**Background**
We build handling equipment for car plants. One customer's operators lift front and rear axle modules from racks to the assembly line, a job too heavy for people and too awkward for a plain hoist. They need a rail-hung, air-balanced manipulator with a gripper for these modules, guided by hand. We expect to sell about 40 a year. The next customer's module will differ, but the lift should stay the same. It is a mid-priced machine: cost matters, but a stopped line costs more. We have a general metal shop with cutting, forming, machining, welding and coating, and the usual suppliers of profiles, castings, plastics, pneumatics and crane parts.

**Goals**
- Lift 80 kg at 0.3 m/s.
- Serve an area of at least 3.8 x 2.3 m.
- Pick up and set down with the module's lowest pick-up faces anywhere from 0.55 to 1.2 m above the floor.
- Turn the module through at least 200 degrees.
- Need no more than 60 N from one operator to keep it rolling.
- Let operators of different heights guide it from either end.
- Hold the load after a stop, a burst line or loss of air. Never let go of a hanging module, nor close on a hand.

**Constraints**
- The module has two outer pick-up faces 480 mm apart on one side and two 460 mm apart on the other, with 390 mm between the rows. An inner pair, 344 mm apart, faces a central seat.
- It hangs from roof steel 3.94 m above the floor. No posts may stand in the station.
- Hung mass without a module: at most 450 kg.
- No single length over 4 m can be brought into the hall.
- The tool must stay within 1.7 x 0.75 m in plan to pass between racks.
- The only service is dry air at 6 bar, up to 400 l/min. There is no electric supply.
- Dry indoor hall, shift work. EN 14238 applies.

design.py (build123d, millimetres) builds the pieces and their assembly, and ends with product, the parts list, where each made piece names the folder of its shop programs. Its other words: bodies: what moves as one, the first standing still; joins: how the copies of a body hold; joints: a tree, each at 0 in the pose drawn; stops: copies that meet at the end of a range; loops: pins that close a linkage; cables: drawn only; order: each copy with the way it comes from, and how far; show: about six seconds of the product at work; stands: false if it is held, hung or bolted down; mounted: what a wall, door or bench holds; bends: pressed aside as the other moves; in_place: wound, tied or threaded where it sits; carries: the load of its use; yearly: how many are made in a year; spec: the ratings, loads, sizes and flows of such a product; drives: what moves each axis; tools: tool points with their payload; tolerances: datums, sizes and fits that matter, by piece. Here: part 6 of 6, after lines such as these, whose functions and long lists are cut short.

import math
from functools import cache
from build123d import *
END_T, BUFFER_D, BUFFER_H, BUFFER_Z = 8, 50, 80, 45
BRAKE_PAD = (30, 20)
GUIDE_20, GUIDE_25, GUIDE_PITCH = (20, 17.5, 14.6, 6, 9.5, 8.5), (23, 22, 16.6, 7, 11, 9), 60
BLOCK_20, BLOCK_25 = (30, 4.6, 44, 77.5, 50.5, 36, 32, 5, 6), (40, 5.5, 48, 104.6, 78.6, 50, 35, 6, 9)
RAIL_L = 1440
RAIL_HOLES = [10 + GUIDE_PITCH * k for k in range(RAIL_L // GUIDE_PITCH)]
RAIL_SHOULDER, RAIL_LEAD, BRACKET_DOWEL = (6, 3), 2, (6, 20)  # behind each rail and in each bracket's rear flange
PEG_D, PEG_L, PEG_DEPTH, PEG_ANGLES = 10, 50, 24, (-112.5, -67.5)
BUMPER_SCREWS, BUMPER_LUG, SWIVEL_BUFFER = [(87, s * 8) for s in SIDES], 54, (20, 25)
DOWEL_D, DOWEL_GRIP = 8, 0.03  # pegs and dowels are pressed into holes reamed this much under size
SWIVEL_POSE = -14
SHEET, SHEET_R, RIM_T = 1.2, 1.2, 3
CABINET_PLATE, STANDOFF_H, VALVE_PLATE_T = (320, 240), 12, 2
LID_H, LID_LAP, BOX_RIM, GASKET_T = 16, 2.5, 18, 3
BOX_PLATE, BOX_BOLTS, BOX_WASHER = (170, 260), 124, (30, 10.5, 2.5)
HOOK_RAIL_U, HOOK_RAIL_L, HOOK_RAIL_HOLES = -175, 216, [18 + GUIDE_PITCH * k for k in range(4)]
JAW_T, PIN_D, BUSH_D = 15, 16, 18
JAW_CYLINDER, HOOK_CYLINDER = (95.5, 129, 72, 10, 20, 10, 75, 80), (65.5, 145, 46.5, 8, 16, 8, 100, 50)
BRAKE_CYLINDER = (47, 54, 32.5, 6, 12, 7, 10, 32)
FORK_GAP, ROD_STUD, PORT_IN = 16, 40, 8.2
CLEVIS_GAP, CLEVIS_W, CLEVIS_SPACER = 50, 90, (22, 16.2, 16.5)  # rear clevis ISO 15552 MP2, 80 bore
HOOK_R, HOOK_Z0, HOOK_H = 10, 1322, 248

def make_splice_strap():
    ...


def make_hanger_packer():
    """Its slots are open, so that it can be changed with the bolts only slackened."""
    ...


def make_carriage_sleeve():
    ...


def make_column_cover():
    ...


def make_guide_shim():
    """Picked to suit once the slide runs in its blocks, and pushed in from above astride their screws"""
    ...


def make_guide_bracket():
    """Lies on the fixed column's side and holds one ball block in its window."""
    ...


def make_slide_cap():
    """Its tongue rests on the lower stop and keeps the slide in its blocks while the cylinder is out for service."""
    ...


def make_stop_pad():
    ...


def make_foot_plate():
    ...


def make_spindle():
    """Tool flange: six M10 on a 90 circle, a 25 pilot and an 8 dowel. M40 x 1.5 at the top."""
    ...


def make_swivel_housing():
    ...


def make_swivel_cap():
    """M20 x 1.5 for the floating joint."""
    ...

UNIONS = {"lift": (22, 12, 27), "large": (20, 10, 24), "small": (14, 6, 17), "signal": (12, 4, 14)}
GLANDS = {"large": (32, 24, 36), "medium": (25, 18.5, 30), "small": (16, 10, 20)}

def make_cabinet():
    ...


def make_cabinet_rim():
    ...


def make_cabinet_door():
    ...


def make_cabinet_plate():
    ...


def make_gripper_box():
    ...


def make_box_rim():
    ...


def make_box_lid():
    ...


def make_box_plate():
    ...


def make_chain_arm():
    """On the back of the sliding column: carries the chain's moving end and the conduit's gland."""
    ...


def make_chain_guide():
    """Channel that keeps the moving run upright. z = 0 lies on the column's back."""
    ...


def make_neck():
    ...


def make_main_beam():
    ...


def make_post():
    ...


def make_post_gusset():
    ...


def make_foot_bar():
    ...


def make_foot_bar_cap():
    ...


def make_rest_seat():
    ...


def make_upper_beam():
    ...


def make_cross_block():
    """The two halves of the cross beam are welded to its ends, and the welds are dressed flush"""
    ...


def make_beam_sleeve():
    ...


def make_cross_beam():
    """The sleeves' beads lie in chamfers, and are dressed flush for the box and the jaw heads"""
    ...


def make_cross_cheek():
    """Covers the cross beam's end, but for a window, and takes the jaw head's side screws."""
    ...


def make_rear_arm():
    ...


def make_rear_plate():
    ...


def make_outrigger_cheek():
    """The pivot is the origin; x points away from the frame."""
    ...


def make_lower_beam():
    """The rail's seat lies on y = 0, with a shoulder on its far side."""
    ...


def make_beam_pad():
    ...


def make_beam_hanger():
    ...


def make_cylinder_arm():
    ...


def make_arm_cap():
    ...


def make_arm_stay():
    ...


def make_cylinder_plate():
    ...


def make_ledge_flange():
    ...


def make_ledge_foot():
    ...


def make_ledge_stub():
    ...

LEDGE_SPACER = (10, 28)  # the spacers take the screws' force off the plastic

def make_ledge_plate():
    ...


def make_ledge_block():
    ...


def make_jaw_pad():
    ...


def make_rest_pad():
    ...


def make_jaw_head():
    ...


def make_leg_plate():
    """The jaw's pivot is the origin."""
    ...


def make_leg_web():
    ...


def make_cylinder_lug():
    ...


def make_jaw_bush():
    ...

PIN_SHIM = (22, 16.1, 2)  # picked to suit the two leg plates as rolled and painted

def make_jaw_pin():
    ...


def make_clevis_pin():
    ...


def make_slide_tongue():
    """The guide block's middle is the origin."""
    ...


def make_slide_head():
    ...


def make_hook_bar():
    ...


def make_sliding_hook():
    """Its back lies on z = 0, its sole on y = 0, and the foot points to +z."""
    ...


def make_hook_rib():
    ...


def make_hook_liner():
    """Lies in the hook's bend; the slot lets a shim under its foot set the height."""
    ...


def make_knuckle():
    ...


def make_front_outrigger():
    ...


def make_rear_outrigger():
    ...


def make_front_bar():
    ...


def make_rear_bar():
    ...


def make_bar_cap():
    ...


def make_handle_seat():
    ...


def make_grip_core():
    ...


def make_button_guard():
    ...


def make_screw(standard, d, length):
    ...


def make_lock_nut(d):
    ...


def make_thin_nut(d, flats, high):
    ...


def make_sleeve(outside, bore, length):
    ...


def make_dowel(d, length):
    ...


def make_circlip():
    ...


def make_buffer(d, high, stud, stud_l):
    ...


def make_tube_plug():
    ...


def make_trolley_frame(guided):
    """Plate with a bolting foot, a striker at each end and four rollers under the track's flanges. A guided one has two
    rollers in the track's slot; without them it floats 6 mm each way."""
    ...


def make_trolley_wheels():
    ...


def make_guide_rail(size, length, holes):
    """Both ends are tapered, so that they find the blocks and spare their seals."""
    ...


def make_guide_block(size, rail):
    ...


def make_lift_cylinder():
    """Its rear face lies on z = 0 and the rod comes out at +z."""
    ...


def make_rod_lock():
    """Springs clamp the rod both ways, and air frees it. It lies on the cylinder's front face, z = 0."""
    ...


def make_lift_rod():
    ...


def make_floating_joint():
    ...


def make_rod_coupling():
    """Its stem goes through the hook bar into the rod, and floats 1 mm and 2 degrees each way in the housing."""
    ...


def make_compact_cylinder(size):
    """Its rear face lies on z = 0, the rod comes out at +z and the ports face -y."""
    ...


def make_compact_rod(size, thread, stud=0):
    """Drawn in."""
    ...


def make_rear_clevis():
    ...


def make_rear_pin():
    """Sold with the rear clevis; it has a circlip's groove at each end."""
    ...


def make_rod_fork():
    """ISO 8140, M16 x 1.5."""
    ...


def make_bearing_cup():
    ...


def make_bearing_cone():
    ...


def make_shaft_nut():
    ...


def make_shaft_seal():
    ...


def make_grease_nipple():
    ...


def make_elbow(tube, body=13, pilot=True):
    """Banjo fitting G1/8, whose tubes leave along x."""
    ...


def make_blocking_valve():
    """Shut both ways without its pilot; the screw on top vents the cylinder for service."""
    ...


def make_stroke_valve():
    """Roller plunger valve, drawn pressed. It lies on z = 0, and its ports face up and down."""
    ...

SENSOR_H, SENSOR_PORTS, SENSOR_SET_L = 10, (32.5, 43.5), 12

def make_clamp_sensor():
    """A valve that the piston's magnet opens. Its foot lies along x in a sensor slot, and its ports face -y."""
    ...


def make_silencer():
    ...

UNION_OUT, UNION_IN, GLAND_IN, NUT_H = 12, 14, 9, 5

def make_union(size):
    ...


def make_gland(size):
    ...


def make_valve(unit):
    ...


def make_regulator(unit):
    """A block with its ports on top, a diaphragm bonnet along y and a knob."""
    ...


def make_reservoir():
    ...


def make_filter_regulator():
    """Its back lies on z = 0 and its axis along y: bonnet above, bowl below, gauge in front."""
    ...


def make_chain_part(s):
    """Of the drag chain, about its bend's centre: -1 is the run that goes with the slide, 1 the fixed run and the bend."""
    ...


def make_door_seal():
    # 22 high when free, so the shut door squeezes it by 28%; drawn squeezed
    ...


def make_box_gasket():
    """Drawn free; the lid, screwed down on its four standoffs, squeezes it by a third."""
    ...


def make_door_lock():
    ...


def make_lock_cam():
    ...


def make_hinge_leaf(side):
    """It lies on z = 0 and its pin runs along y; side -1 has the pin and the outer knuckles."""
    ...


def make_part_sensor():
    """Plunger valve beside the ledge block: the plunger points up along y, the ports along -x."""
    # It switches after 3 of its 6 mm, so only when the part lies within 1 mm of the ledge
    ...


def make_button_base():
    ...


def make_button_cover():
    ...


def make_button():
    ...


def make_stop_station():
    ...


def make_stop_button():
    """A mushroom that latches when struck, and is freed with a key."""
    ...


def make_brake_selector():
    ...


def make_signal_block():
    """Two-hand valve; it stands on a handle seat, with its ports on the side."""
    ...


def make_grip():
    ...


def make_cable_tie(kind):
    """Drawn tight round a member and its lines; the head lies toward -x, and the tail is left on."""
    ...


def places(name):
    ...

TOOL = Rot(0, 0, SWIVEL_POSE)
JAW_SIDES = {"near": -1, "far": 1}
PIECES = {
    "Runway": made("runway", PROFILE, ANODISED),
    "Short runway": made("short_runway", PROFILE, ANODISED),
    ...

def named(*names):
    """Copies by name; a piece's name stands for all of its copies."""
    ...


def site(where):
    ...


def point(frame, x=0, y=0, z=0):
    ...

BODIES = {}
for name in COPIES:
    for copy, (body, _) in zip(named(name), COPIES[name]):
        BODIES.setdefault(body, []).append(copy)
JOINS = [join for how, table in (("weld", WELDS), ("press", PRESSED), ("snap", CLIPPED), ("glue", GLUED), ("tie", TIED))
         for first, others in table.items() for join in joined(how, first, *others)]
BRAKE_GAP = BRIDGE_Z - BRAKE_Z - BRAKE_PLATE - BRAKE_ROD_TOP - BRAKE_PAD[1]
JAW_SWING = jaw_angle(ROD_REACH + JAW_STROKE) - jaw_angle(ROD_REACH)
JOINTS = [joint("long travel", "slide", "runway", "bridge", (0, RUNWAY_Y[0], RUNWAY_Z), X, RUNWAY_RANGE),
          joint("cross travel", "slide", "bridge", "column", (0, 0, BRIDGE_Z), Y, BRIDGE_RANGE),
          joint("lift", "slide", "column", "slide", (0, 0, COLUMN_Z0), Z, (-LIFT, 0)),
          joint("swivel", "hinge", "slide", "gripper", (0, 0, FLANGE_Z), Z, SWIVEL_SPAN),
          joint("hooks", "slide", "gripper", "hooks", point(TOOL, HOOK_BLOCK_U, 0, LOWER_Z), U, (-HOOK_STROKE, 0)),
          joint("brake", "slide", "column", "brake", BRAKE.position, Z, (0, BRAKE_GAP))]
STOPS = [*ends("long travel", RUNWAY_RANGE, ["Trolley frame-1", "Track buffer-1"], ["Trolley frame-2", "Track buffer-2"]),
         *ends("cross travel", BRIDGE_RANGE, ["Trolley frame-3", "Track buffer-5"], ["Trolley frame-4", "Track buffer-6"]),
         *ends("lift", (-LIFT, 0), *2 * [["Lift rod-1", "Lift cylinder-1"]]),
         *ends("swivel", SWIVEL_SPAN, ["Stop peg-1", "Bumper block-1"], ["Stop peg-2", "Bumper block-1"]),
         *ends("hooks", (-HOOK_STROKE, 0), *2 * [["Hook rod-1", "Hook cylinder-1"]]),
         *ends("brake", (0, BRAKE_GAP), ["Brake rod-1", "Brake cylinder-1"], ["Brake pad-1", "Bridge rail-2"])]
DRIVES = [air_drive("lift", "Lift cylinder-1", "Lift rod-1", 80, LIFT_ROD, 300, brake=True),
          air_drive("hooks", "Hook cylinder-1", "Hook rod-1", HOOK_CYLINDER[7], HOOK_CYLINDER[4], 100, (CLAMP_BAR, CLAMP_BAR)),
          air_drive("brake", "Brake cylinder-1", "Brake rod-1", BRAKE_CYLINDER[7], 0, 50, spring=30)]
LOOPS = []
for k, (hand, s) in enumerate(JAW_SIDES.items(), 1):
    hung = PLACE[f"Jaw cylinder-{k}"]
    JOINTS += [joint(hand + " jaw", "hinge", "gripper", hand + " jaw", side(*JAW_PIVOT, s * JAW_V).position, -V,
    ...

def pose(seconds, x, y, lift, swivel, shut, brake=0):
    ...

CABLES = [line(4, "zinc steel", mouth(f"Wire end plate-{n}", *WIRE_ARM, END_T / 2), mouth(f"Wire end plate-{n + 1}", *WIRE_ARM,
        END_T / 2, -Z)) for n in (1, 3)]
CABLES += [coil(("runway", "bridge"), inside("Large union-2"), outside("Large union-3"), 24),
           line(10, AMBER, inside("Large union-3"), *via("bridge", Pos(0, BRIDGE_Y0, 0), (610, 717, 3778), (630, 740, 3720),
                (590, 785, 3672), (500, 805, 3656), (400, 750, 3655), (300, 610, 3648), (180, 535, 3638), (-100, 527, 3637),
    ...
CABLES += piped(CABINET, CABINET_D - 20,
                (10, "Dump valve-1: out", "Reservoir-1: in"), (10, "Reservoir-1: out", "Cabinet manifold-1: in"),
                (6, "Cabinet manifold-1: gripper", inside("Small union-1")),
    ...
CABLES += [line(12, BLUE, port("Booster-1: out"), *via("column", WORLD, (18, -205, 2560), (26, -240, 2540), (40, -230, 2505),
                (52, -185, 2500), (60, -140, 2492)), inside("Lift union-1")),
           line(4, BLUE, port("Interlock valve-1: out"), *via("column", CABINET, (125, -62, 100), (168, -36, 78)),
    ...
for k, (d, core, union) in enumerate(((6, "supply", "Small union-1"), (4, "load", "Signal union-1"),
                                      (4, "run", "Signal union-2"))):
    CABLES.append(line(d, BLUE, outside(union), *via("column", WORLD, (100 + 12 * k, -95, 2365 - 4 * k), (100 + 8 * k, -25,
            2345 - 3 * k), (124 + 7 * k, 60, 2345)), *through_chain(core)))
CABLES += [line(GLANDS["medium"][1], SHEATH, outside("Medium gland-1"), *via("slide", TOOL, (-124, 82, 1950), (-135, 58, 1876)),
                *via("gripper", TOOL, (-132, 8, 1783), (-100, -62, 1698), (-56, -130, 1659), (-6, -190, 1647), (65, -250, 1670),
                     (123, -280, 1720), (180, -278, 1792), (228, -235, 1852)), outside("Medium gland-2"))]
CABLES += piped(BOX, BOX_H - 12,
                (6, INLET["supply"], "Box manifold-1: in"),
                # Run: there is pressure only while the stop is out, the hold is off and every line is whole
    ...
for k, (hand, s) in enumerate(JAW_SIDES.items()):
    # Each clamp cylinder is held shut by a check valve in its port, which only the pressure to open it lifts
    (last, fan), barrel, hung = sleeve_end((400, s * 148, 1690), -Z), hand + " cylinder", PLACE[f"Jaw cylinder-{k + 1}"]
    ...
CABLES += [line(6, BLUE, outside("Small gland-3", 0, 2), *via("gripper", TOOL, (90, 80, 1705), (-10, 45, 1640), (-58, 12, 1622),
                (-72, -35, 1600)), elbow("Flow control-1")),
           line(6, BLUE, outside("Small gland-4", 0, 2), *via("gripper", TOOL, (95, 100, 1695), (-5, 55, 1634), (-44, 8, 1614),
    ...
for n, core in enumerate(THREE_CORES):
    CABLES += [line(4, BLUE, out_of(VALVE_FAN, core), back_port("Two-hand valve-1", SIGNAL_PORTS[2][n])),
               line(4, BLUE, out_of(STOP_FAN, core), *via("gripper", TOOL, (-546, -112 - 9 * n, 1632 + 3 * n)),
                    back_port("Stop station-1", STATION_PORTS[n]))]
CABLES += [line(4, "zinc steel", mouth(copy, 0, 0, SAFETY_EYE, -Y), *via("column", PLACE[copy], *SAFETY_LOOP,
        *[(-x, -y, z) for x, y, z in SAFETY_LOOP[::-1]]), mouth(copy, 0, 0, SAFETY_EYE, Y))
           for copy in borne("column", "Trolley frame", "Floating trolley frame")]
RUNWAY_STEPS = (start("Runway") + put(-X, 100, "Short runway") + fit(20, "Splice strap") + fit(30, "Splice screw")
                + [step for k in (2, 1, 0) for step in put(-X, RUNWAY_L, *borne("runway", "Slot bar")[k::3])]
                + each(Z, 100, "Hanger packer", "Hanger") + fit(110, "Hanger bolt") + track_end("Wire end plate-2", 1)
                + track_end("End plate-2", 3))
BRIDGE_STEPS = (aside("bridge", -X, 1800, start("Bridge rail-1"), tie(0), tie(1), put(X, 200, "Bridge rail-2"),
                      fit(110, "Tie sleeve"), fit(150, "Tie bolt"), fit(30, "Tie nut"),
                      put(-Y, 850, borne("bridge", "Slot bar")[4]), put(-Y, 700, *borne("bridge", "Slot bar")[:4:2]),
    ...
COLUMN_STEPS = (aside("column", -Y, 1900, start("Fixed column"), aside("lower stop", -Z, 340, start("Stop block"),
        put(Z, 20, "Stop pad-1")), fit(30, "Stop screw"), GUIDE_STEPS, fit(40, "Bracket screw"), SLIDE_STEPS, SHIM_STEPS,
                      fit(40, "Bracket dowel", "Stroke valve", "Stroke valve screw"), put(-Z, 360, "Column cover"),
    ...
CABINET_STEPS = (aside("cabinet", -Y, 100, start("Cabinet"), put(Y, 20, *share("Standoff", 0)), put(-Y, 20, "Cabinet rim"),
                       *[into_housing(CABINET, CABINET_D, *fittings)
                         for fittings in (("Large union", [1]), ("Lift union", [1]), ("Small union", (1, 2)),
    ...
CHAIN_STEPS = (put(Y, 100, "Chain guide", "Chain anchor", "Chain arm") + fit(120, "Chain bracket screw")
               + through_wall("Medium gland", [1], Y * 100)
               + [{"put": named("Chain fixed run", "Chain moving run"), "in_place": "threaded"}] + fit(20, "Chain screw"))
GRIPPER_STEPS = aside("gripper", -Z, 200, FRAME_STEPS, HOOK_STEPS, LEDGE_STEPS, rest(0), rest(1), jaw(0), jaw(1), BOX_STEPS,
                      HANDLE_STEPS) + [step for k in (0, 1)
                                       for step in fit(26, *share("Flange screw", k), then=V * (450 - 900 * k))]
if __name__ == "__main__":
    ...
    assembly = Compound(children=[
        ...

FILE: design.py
        *[place * make_post_gusset() for place in places("Post gusset")],  # Post gusset
        *[place * make_foot_bar() for place in places("Foot bar")],  # Foot bar
        *[place * make_foot_bar_cap() for place in places("Foot bar cap")],  # Foot bar cap
        *[place * make_rest_seat() for place in places("Rest seat")],  # Rest seat
        *[place * make_cross_cheek() for place in places("Cross cheek")],  # Cross cheek
        *[place * make_rear_arm() for place in places("Rear arm")],  # Rear arm
        *[place * make_rear_plate() for place in places("Rear plate")],  # Rear plate
        *[place * make_outrigger_cheek() for place in places("Outrigger cheek")],  # Outrigger cheek
        *[place * make_lower_beam() for place in places("Lower beam")],  # Lower beam
        *[place * make_beam_pad() for place in places("Beam pad")],  # Beam pad
        *[place * make_beam_hanger() for place in places("Beam hanger")],  # Beam hanger
        *[place * make_cylinder_arm() for place in places("Cylinder arm")],  # Cylinder arm
        *[place * make_arm_stay() for place in places("Arm stay")],  # Arm stay
        *[place * make_cylinder_plate() for place in places("Cylinder plate")],  # Cylinder plate
        *[place * make_ledge_flange() for place in places("Ledge flange")],  # Ledge flange
        *[place * make_ledge_foot() for place in places("Ledge foot")],  # Ledge foot
        *[place * make_ledge_stub() for place in places("Ledge stub")],  # Ledge stub
        *[place * make_jaw_head() for place in places("Jaw head")],  # Jaw head
        *[place * make_leg_web() for place in places("Leg web")],  # Leg web
        *[place * make_slide_head() for place in places("Slide head")],  # Slide head
        *[place * make_arm_cap() for place in places("Arm cap")],  # Arm cap
        *[place * make_carriage_sleeve() for place in places("Carriage sleeve")],  # Carriage sleeve
        *[place * make_beam_sleeve() for place in places("Beam sleeve")],  # Beam sleeve
        *[place * make_sliding_hook() for place in places("Sliding hook")],  # Sliding hook
        *[place * make_hook_rib() for place in places("Hook rib")],  # Hook rib
        *[place * make_knuckle() for place in places("Knuckle")],  # Knuckle
        *[place * make_front_outrigger() for place in places("Front outrigger")],  # Front outrigger
        *[place * make_rear_outrigger() for place in places("Rear outrigger")],  # Rear outrigger
        *[place * make_front_bar() for place in places("Front bar")],  # Front bar
        *[place * make_rear_bar() for place in places("Rear bar")],  # Rear bar
        *[place * make_bar_cap() for place in places("Bar cap")],  # Bar cap
        *[place * make_handle_seat() for place in places("Handle seat")],  # Handle seat
        *[place * make_button_guard() for place in places("Button guard")],  # Button guard
        *[place * make_neck() for place in places("Neck")],  # Neck
        *[place * make_main_beam() for place in places("Main beam")],  # Main beam
        *[place * make_post() for place in places("Post")],  # Post
        *[place * make_upper_beam() for place in places("Upper beam")],  # Upper beam
        *[place * make_cross_block() for place in places("Cross block")],  # Cross block
        *[place * make_cross_beam() for place in places("Cross beam")],  # Cross beam
        *[place * make_leg_plate() for place in places("Leg plate")],  # Leg plate
        *[place * make_cylinder_lug() for place in places("Cylinder lug")],  # Cylinder lug
        *[place * make_slide_tongue() for place in places("Slide tongue")],  # Slide tongue
        *[place * make_column_cover() for place in places("Column cover")],  # Column cover
        *[place * make_guide_bracket() for place in places("Guide bracket")],  # Guide bracket
        *[place * make_foot_plate() for place in places("Foot plate")],  # Foot plate
        *[place * make_grip_core() for place in places("Grip core")],  # Grip core
        *[place * make_slide_cap() for place in places("Slide cap")],  # Slide cap
        *[place * make_ledge_plate() for place in places("Ledge plate")],  # Ledge plate
        *[place * make_splice_strap() for place in places("Splice strap")],  # Splice strap
        *[place * make_hanger_packer() for place in places("Hanger packer")],  # Hanger packer
        *[place * make_hook_bar() for place in places("Hook bar")],  # Hook bar
        *[place * make_stop_pad() for place in places("Stop pad")],  # Stop pad
        *[place * make_spindle() for place in places("Spindle")],  # Spindle
        *[place * make_swivel_housing() for place in places("Swivel housing")],  # Swivel housing
        *[place * make_swivel_cap() for place in places("Swivel cap")],  # Swivel cap
        *[place * make_cabinet() for place in places("Cabinet")],  # Cabinet
        *[place * make_cabinet_rim() for place in places("Cabinet rim")],  # Cabinet rim
        *[place * make_cabinet_door() for place in places("Cabinet door")],  # Cabinet door
        *[place * make_gripper_box() for place in places("Gripper box")],  # Gripper box
        *[place * make_box_rim() for place in places("Box rim")],  # Box rim
        *[place * make_box_lid() for place in places("Box lid")],  # Box lid
        *[place * make_chain_arm() for place in places("Chain arm")],  # Chain arm
        *[place * make_box_plate() for place in places("Box plate")],  # Box plate
        *[place * make_cabinet_plate() for place in places("Cabinet plate")],  # Cabinet plate
        *[place * make_chain_guide() for place in places("Chain guide")],  # Chain guide
        *[place * make_guide_shim() for place in places("Guide shim")],  # Guide shim
        *[place * make_ledge_block() for place in places("Ledge block")],  # Ledge block
        *[place * make_jaw_pad() for place in places("Jaw pad")],  # Jaw pad
        *[place * make_rest_pad() for place in places("Rest pad")],  # Rest pad
        *[place * make_hook_liner() for place in places("Hook liner")],  # Hook liner
        *[place * make_jaw_bush() for place in places("Jaw bush")],  # Jaw bush
        *[place * make_jaw_pin() for place in places("Jaw pin")],  # Jaw pin
        *[place * make_clevis_pin() for place in places("Clevis pin")],  # Clevis pin
        *[place * make_screw("ISO4762", 8, 25) for place in places("End screw")],  # End screw
        *[place * make_screw("ISO4762", 8, 20) for place in places("Splice screw")],  # Splice screw
        *[place * make_screw("ISO4017", 12, 30) for place in places("Hanger bolt")],  # Hanger bolt
        *[place * make_screw("ISO4017", 12, 25) for place in places("Tow arm bolt")],  # Tow arm bolt
        *[place * make_screw("ISO4017", 12, 35) for place in places("Bridge trolley bolt")],  # Bridge trolley bolt
        *[place * make_screw("ISO10642", 8, 30) for place in places("Tie screw")],  # Tie screw
        *[place * make_screw("ISO4017", 10, 130) for place in places("Tie bolt")],  # Tie bolt
        *[place * make_screw("ISO4017", 12, 90) for place in places("Carriage bolt")],  # Carriage bolt
        *[place * make_screw("ISO4762", 10, 40) for place in places("Head screw")],  # Head screw
        *[place * make_screw("ISO4762", 10, 30) for place in places("Lift cylinder screw")],  # Lift cylinder screw
        *[place * make_screw("ISO4762", 10, 55) for place in places("Rod lock screw")],  # Rod lock screw
        *[place * make_screw("ISO4762", 5, 25) for place in places("Stroke valve screw")],  # Stroke valve screw
        *[place * make_screw("ISO4762", 8, 40) for place in places("Bumper screw")],  # Bumper screw
        *[place * make_screw("ISO4762", 6, 16) for place in places("Brake screw")],  # Brake screw
        *[place * make_screw("ISO7380", 10, 25) for place in places("Cover screw")],  # Cover screw
        *[place * make_screw("ISO7380", 8, 16) for place in places("Stop screw")],  # Stop screw
        *[place * make_screw("ISO4762", 5, 20) for place in places("Block screw")],  # Block screw
        *[place * make_screw("ISO4762", 8, 20) for place in places("Bracket screw")],  # Bracket screw
        *[place * make_screw("ISO4762", 5, 20) for place in places("Rail screw")],  # Rail screw
        *[place * make_screw("ISO4762", 8, 25) for place in places("Slide cap screw")],  # Slide cap screw
        *[place * make_screw("ISO4762", 8, 30) for place in places("Foot screw")],  # Foot screw
        *[place * make_screw("ISO4762", 6, 25) for place in places("Housing screw")],  # Housing screw
        *[place * make_screw("ISO4762", 6, 30) for place in places("Swivel cap screw")],  # Swivel cap screw
        *[place * make_screw("ISO7380", 6, 12) for place in places("Cabinet screw")],  # Cabinet screw
        *[place * make_screw("ISO7380", 5, 10) for place in places("Lock screw")],  # Lock screw
        *[place * make_screw("ISO7380", 5, 10) for place in places("Valve plate screw")],  # Valve plate screw
        *[place * make_screw("ISO7380", 4, 8) for place in places("Valve screw")],  # Valve screw
        *[place * make_screw("ISO7380", 6, 12) for place in places("Filter screw")],  # Filter screw
        *[place * make_screw("ISO7380", 6, 12) for place in places("Filter plate screw")],  # Filter plate screw
        *[place * make_screw("ISO7380", 6, 12) for place in places("Chain bracket screw")],  # Chain bracket screw
        *[place * make_screw("ISO4762", 5, 10) for place in places("Chain screw")],  # Chain screw
        *[place * make_screw("ISO4762", 10, 25) for place in places("Flange screw")],  # Flange screw
        *[place * make_screw("ISO4017", 6, 16) for place in places("Ledge bolt")],  # Ledge bolt
        *[place * make_screw("ISO4017", 6, 20) for place in places("Ledge plate bolt")],  # Ledge plate bolt
        *[place * make_screw("ISO4762", 6, 40) for place in places("Ledge block screw")],  # Ledge block screw
        *[place * make_screw("ISO4762", 4, 22) for place in places("Sensor screw")],  # Sensor screw
        *[place * make_screw("ISO4762", 6, 25) for place in places("Hook rail screw")],  # Hook rail screw
        *[place * make_screw("ISO4762", 8, 25) for place in places("Hook cylinder screw")],  # Hook cylinder screw
        *[place * make_screw("ISO4762", 6, 16) for place in places("Coupling screw")],  # Coupling screw
        *[place * make_screw("ISO4026", 4, SENSOR_SET_L) for place in places("Clamp sensor screw")],  # Clamp sensor screw
        *[place * make_screw("ISO10642", 6, 20) for place in places("Tongue screw")],  # Tongue screw
        *[place * make_screw("ISO4762", 8, 25) for place in places("Slide head screw")],  # Slide head screw
        *[place * make_screw("ISO4762", 8, 20) for place in places("Hook screw")],  # Hook screw
        *[place * make_screw("ISO4762", 5, 12) for place in places("Liner screw")],  # Liner screw
        *[place * make_screw("ISO4762", 6, 14) for place in places("Rest screw")],  # Rest screw
        *[place * make_screw("ISO10642", 5, 20) for place in places("Pad screw")],  # Pad screw
        *[place * make_screw("ISO4762", 10, 70) for place in places("Jaw head bolt")],  # Jaw head bolt
        *[place * make_screw("ISO4762", 8, 20) for place in places("Jaw head screw")],  # Jaw head screw
        *[place * make_screw("ISO4762", 10, 25) for place in places("Clevis screw")],  # Clevis screw
        *[place * make_screw("ISO4017", 10, 80) for place in places("Box bolt")],  # Box bolt
        *[place * make_screw("ISO7380", 5, 8) for place in places("Lid screw")],  # Lid screw
        *[place * make_screw("ISO4762", 10, 60) for place in places("Pivot bolt")],  # Pivot bolt
        *[place * make_screw("ISO4762", 8, 55) for place in places("Setting bolt")],  # Setting bolt
        *[place * make_screw("ISO4762", 5, 16) for place in places("Handle screw")],  # Handle screw
        *[place * make_screw("ISO10642", 5, 10) for place in places("Handle bracket screw")],  # Handle bracket screw
        *[place * make_screw("ISO7380", 8, 20) for place in places("Grip screw")],  # Grip screw
        *[place * make_screw("ISO7380", 4, 8) for place in places("Guard screw")],  # Guard screw
        *[place * make_screw("TAPPING", 4.2, 9.5) for place in places("Hinge screw")],  # Hinge screw
        *[place * make_lock_nut(10) for place in places("Tie nut")],  # Tie nut
        *[place * make_lock_nut(12) for place in places("Carriage nut")],  # Carriage nut
        *[place * make_lock_nut(10) for place in places("Box nut")],  # Box nut
        *[place * make_lock_nut(10) for place in places("Pivot nut")],  # Pivot nut
        *[place * make_lock_nut(8) for place in places("Setting nut")],  # Setting nut
        *[place * make_sleeve(7.1, 5, STANDOFF_H) for place in places("Standoff")],  # Standoff
        *[place * make_sleeve(7.1, 5, RIM_T + GASKET_T) for place in places("Lid standoff")],  # Lid standoff
        *[place * make_dowel(DOWEL_D, 24) for place in places("Flange dowel")],  # Flange dowel
        *[place * make_dowel(*BRACKET_DOWEL) for place in places("Bracket dowel")],  # Bracket dowel
        *[place * make_buffer(BUFFER_D, BUFFER_H, 8, 10) for place in places("Track buffer")],  # Track buffer
        *[place * make_buffer(*BRAKE_PAD, 8, 10) for place in places("Brake pad")],  # Brake pad
        *[place * make_dowel(PEG_D, PEG_L) for place in places("Stop peg")],  # Stop peg
        *[place * make_buffer(*SWIVEL_BUFFER, 6, 8) for place in places("Swivel buffer")],  # Swivel buffer
        *[place * make_sleeve(*PIN_SHIM) for place in places("Pin shim")],  # Pin shim
        *[place * make_sleeve(*CLEVIS_SPACER) for place in places("Clevis spacer")],  # Clevis spacer
        *[place * make_sleeve(*BOX_WASHER) for place in places("Box washer")],  # Box washer
        *[place * make_tube_plug() for place in places("Tube plug")],  # Tube plug
        *[place * make_sleeve(LEDGE_SPACER[0], 6.4, LEDGE_SPACER[1]) for place in places("Ledge spacer")],  # Ledge spacer
        *[place * make_sleeve(12, 6.4, 1.6) for place in places("Ledge washer")],  # Ledge washer
        *[place * make_trolley_frame(True) for place in places("Trolley frame")],  # Trolley frame
        *[place * make_trolley_wheels() for place in places("Trolley wheels")],  # Trolley wheels
        *[place * make_trolley_frame(False) for place in places("Floating trolley frame")],  # Floating trolley frame
        *[place * make_trolley_wheels() for place in places("Floating trolley wheels")],  # Floating trolley wheels
        *[place * make_guide_rail(GUIDE_20, RAIL_L, tuple(RAIL_HOLES)) for place in places("Lift rail")],  # Lift rail
        *[place * make_guide_rail(GUIDE_25, HOOK_RAIL_L, tuple(HOOK_RAIL_HOLES)) for place in places("Hook rail")],  # Hook rail
        *[place * make_guide_block(BLOCK_20, GUIDE_20) for place in places("Lift guide block")],  # Lift guide block
        *[place * make_guide_block(BLOCK_25, GUIDE_25) for place in places("Hook guide block")],  # Hook guide block
        *[place * make_lift_cylinder() for place in places("Lift cylinder")],  # Lift cylinder
        *[place * make_lift_rod() for place in places("Lift rod")],  # Lift rod
        *[place * make_rod_lock() for place in places("Rod lock")],  # Rod lock
        *[place * make_rod_coupling() for place in places("Rod coupling")],  # Rod coupling
        *[place * make_thin_nut(20, 30, 10) for place in places("Lift rod nut")],  # Lift rod nut
        *[place * make_floating_joint() for place in places("Floating joint")],  # Floating joint
        *[place * make_compact_cylinder(JAW_CYLINDER) for place in places("Jaw cylinder")],  # Jaw cylinder
        *[place * make_compact_rod(JAW_CYLINDER, 16, ROD_STUD) for place in places("Jaw rod")],  # Jaw rod
        *[place * make_compact_cylinder(HOOK_CYLINDER) for place in places("Hook cylinder")],  # Hook cylinder
        *[place * make_compact_rod(HOOK_CYLINDER, 10) for place in places("Hook rod")],  # Hook rod
        *[place * make_compact_cylinder(BRAKE_CYLINDER) for place in places("Brake cylinder")],  # Brake cylinder
        *[place * make_compact_rod(BRAKE_CYLINDER, 8) for place in places("Brake rod")],  # Brake rod
        *[place * make_rear_clevis() for place in places("Rear clevis")],  # Rear clevis
        *[place * make_rear_pin() for place in places("Rear pin")],  # Rear pin
        *[place * make_rod_fork() for place in places("Rod fork")],  # Rod fork
        *[place * make_thin_nut(16, 24, 8) for place in places("Fork nut")],  # Fork nut
        *[place * make_sleeve(BUSH_D, PIN_D + 0.02, JAW_T) for place in places("Eye bush")],  # Eye bush
        *[place * make_circlip() for place in places("Circlip")],  # Circlip
        *[place * make_bearing_cup() for place in places("Bearing cup")],  # Bearing cup
        *[place * make_bearing_cone() for place in places("Bearing cone")],  # Bearing cone
        *[place * make_shaft_nut() for place in places("Spindle nut")],  # Spindle nut
        *[place * make_shaft_seal() for place in places("Shaft seal")],  # Shaft seal
        *[place * make_grease_nipple() for place in places("Grease nipple")],  # Grease nipple
        *[place * make_elbow(6) for place in places("Flow control")],  # Flow control
        *[place * make_elbow(6, 15) for place in places("Clamp check valve")],  # Clamp check valve
        *[place * make_elbow(4, pilot=False) for place in places("Brake elbow")],  # Brake elbow
        *[place * make_blocking_valve() for place in places("Blocking valve")],  # Blocking valve
        *[place * make_stroke_valve() for place in places("Stroke valve")],  # Stroke valve
        *[place * make_clamp_sensor() for place in places("Clamp sensor")],  # Clamp sensor
        *[place * make_silencer() for place in places("Silencer")],  # Silencer
        *[place * make_union("lift") for place in places("Lift union")],  # Lift union
        *[place * make_thin_nut(UNIONS["lift"][0], UNIONS["lift"][2], NUT_H) for place in places("Lift union nut")],  # Lift union nut
        *[place * make_union("large") for place in places("Large union")],  # Large union
        *[place * make_thin_nut(UNIONS["large"][0], UNIONS["large"][2], NUT_H) for place in places("Large union nut")],  # Large union nut
        *[place * make_union("small") for place in places("Small union")],  # Small union
        *[place * make_thin_nut(UNIONS["small"][0], UNIONS["small"][2], NUT_H) for place in places("Small union nut")],  # Small union nut
        *[place * make_union("signal") for place in places("Signal union")],  # Signal union
        *[place * make_thin_nut(UNIONS["signal"][0], UNIONS["signal"][2], NUT_H) for place in places("Signal union nut")],  # Signal union nut
        *[place * make_gland("large") for place in places("Large gland")],  # Large gland
        *[place * make_thin_nut(GLANDS["large"][0], GLANDS["large"][2], NUT_H) for place in places("Large gland nut")],  # Large gland nut
        *[place * make_gland("medium") for place in places("Medium gland")],  # Medium gland
        *[place * make_thin_nut(GLANDS["medium"][0], GLANDS["medium"][2], NUT_H) for place in places("Medium gland nut")],  # Medium gland nut
        *[place * make_gland("small") for place in places("Small gland")],  # Small gland
        *[place * make_thin_nut(GLANDS["small"][0], GLANDS["small"][2], NUT_H) for place in places("Small gland nut")],  # Small gland nut
        *[place * make_valve("Dump valve") for place in places("Dump valve")],  # Dump valve
        *[place * make_reservoir() for place in places("Reservoir")],  # Reservoir
        *[place * make_valve("Cabinet manifold") for place in places("Cabinet manifold")],  # Cabinet manifold
        *[place * make_regulator("Precision regulator") for place in places("Precision regulator")],  # Precision regulator
        *[place * make_valve("Selector valve") for place in places("Selector valve")],  # Selector valve
        *[place * make_valve("Shuttle valve") for place in places("Shuttle valve")],  # Shuttle valve
        *[place * make_regulator("Booster") for place in places("Booster")],  # Booster
        *[place * make_valve("Exhaust valve") for place in places("Exhaust valve")],  # Exhaust valve
        *[place * make_valve("Exhaust shuttle") for place in places("Exhaust shuttle")],  # Exhaust shuttle
        *[place * make_valve("Line sensor") for place in places("Line sensor")],  # Line sensor
        *[place * make_valve("Supply sensor") for place in places("Supply sensor")],  # Supply sensor
        *[place * make_valve("Stop valve") for place in places("Stop valve")],  # Stop valve
        *[place * make_valve("Box manifold") for place in places("Box manifold")],  # Box manifold
        *[place * make_regulator("Clamp regulator") for place in places("Clamp regulator")],  # Clamp regulator
        *[place * make_valve("Release valve") for place in places("Release valve")],  # Release valve
        *[place * make_valve("Jaw valve") for place in places("Jaw valve")],  # Jaw valve
        *[place * make_valve("Hook valve") for place in places("Hook valve")],  # Hook valve
        *[place * make_valve("Interlock valve") for place in places("Interlock valve")],  # Interlock valve
        *[place * make_valve("Bleed valve") for place in places("Bleed valve")],  # Bleed valve
        *[place * make_valve("Hold valve") for place in places("Hold valve")],  # Hold valve
        *[place * make_valve("Signal shuttle") for place in places("Signal shuttle")],  # Signal shuttle
        *[place * make_filter_regulator() for place in places("Filter regulator")],  # Filter regulator
        *[place * make_chain_part(1) for place in places("Chain fixed run")],  # Chain fixed run
        *[place * make_chain_part(-1) for place in places("Chain moving run")],  # Chain moving run
        *[place * make_door_seal() for place in places("Door seal")],  # Door seal
        *[place * make_box_gasket() for place in places("Box gasket")],  # Box gasket
        *[place * make_door_lock() for place in places("Door lock")],  # Door lock
        *[place * make_thin_nut(22, 27, NUT_H) for place in places("Door lock nut")],  # Door lock nut
        *[place * make_lock_cam() for place in places("Lock cam")],  # Lock cam
        *[place * make_hinge_leaf(-1) for place in places("Hinge frame leaf")],  # Hinge frame leaf
        *[place * make_hinge_leaf(1) for place in places("Hinge door leaf")],  # Hinge door leaf
        *[place * make_part_sensor() for place in places("Part sensor")],  # Part sensor
        *[place * make_button_base() for place in places("Button base")],  # Button base
        *[place * make_button_cover() for place in places("Button cover")],  # Button cover
        *[place * make_button() for place in places("Button")],  # Button
        *[place * make_stop_station() for place in places("Stop station")],  # Stop station
        *[place * make_stop_button() for place in places("Stop button")],  # Stop button
        *[place * make_brake_selector() for place in places("Brake selector")],  # Brake selector
        *[place * make_signal_block() for place in places("Two-hand valve")],  # Two-hand valve
        *[place * make_cable_tie("beam") for place in places("Long cable tie")],  # Long cable tie
        *[place * make_cable_tie("outrigger") for place in places("Short cable tie")],  # Short cable tie
        *[place * make_cable_tie("bar") for place in places("Bar cable tie")],  # Bar cable tie
        *[place * make_grip() for place in places("Grip")],  # Grip
    ])

product = {
    "name": "Rail-hung air-balanced column manipulator with axle gripper",
    "yearly": 40,
    "pieces": PIECES,
    "bodies": BODIES,
    # Welds are MIG, on sheet TIG.
    # Screws in tapped metal and the floating joint go in with medium thread lock, which joins has no word for
    "joins": JOINS,
    "joints": JOINTS,
    "stops": STOPS,
    "bends": [["Swivel buffer-2", "Stop peg-1"], ["Swivel buffer-1", "Stop peg-2"]],
    "loops": LOOPS,
    "drives": DRIVES,
    "tools": [{"on": "Main beam-1", "at": site(point(TOOL, 0, 0, HOOK_Z0)), "payload_kg": 80}],
    # One supply and no electrics: 6 bar of shop air, 400 l/min at most, through the coiled hoses, the filter regulator, the
    # lockable dump valve and the reservoir.
    # Lift: 2.0 bar balances the empty tool and 3.7 bar the rated load, which comes on only when all three clamp sensors and the
    # part sensor agree. Under 4.5 bar of supply, under 1.2 bar in the lift line or without the run signal, the blocking valve
    # shuts the cylinder both ways and the rod lock closes.
    # Jaws and hooks: 3.2 bar; both front stations together shut or release them. Release lowers a hanging load at 0.1 m/s for as
    # long as it is held; the clamps open only under 2.4 bar in the lift line and more than 50 mm above the stroke's lower end.
    # Stop: the mushroom on the front bar, either rear station or a broken line takes the run signal away. That locks the lift,
    # cuts the supply of the two-hand valve and leaves the clamps as they are. The brake has its own selector and line.
    # Service: the stop's key is drawn and the air shut off; the blocking valve and the clamps' check valves have manual vents.
    "cables": CABLES,
    "order": RUNWAY_STEPS + BRIDGE_STEPS + COLUMN_STEPS + CABINET_STEPS + CHAIN_STEPS + GRIPPER_STEPS
           + [{"put": named("Long cable tie", "Short cable tie", "Bar cable tie"), "in_place": "tied"}],
    "show": [pose(1, 300, -250, 0, -SWIVEL_POSE, 0), pose(0.9, 300, -250, -400, -SWIVEL_POSE, 0),
             pose(0.6, 300, -250, -400, -SWIVEL_POSE, 1), pose(0.9, 300, -250, -50, -SWIVEL_POSE, 1),
             pose(1.4, 900, 400, -50, -90 - SWIVEL_POSE, 1), pose(0.7, 900, 400, -300, -90 - SWIVEL_POSE, 1, brake=BRAKE_GAP),
             pose(0.6, 900, 400, -300, -90 - SWIVEL_POSE, 0, brake=BRAKE_GAP)],
    "carries": [{"on": named("Rest pad", "Hook liner"), "newtons": 785}],
    "tolerances": {"together": [["Guide bracket", "Fixed column"]]},
    "stands": False,
    "mounted": named("Hanger"),
    # A shut jaw holds 90 N m, given in N mm: three times the moment of half the rated load on its foot.
    "spec": {"grams": 324000, "loads": [{"in": "Lift cylinder-1", "bar": 6}],
             "work": [{"drive": hand + " clamp", "by": "fluid", "out": hand + " jaw", "travel": round(JAW_SWING),
                       "newtons": 90000, "rated": DRIVES[-1]["rated"]} for hand in JAW_SIDES]},
}
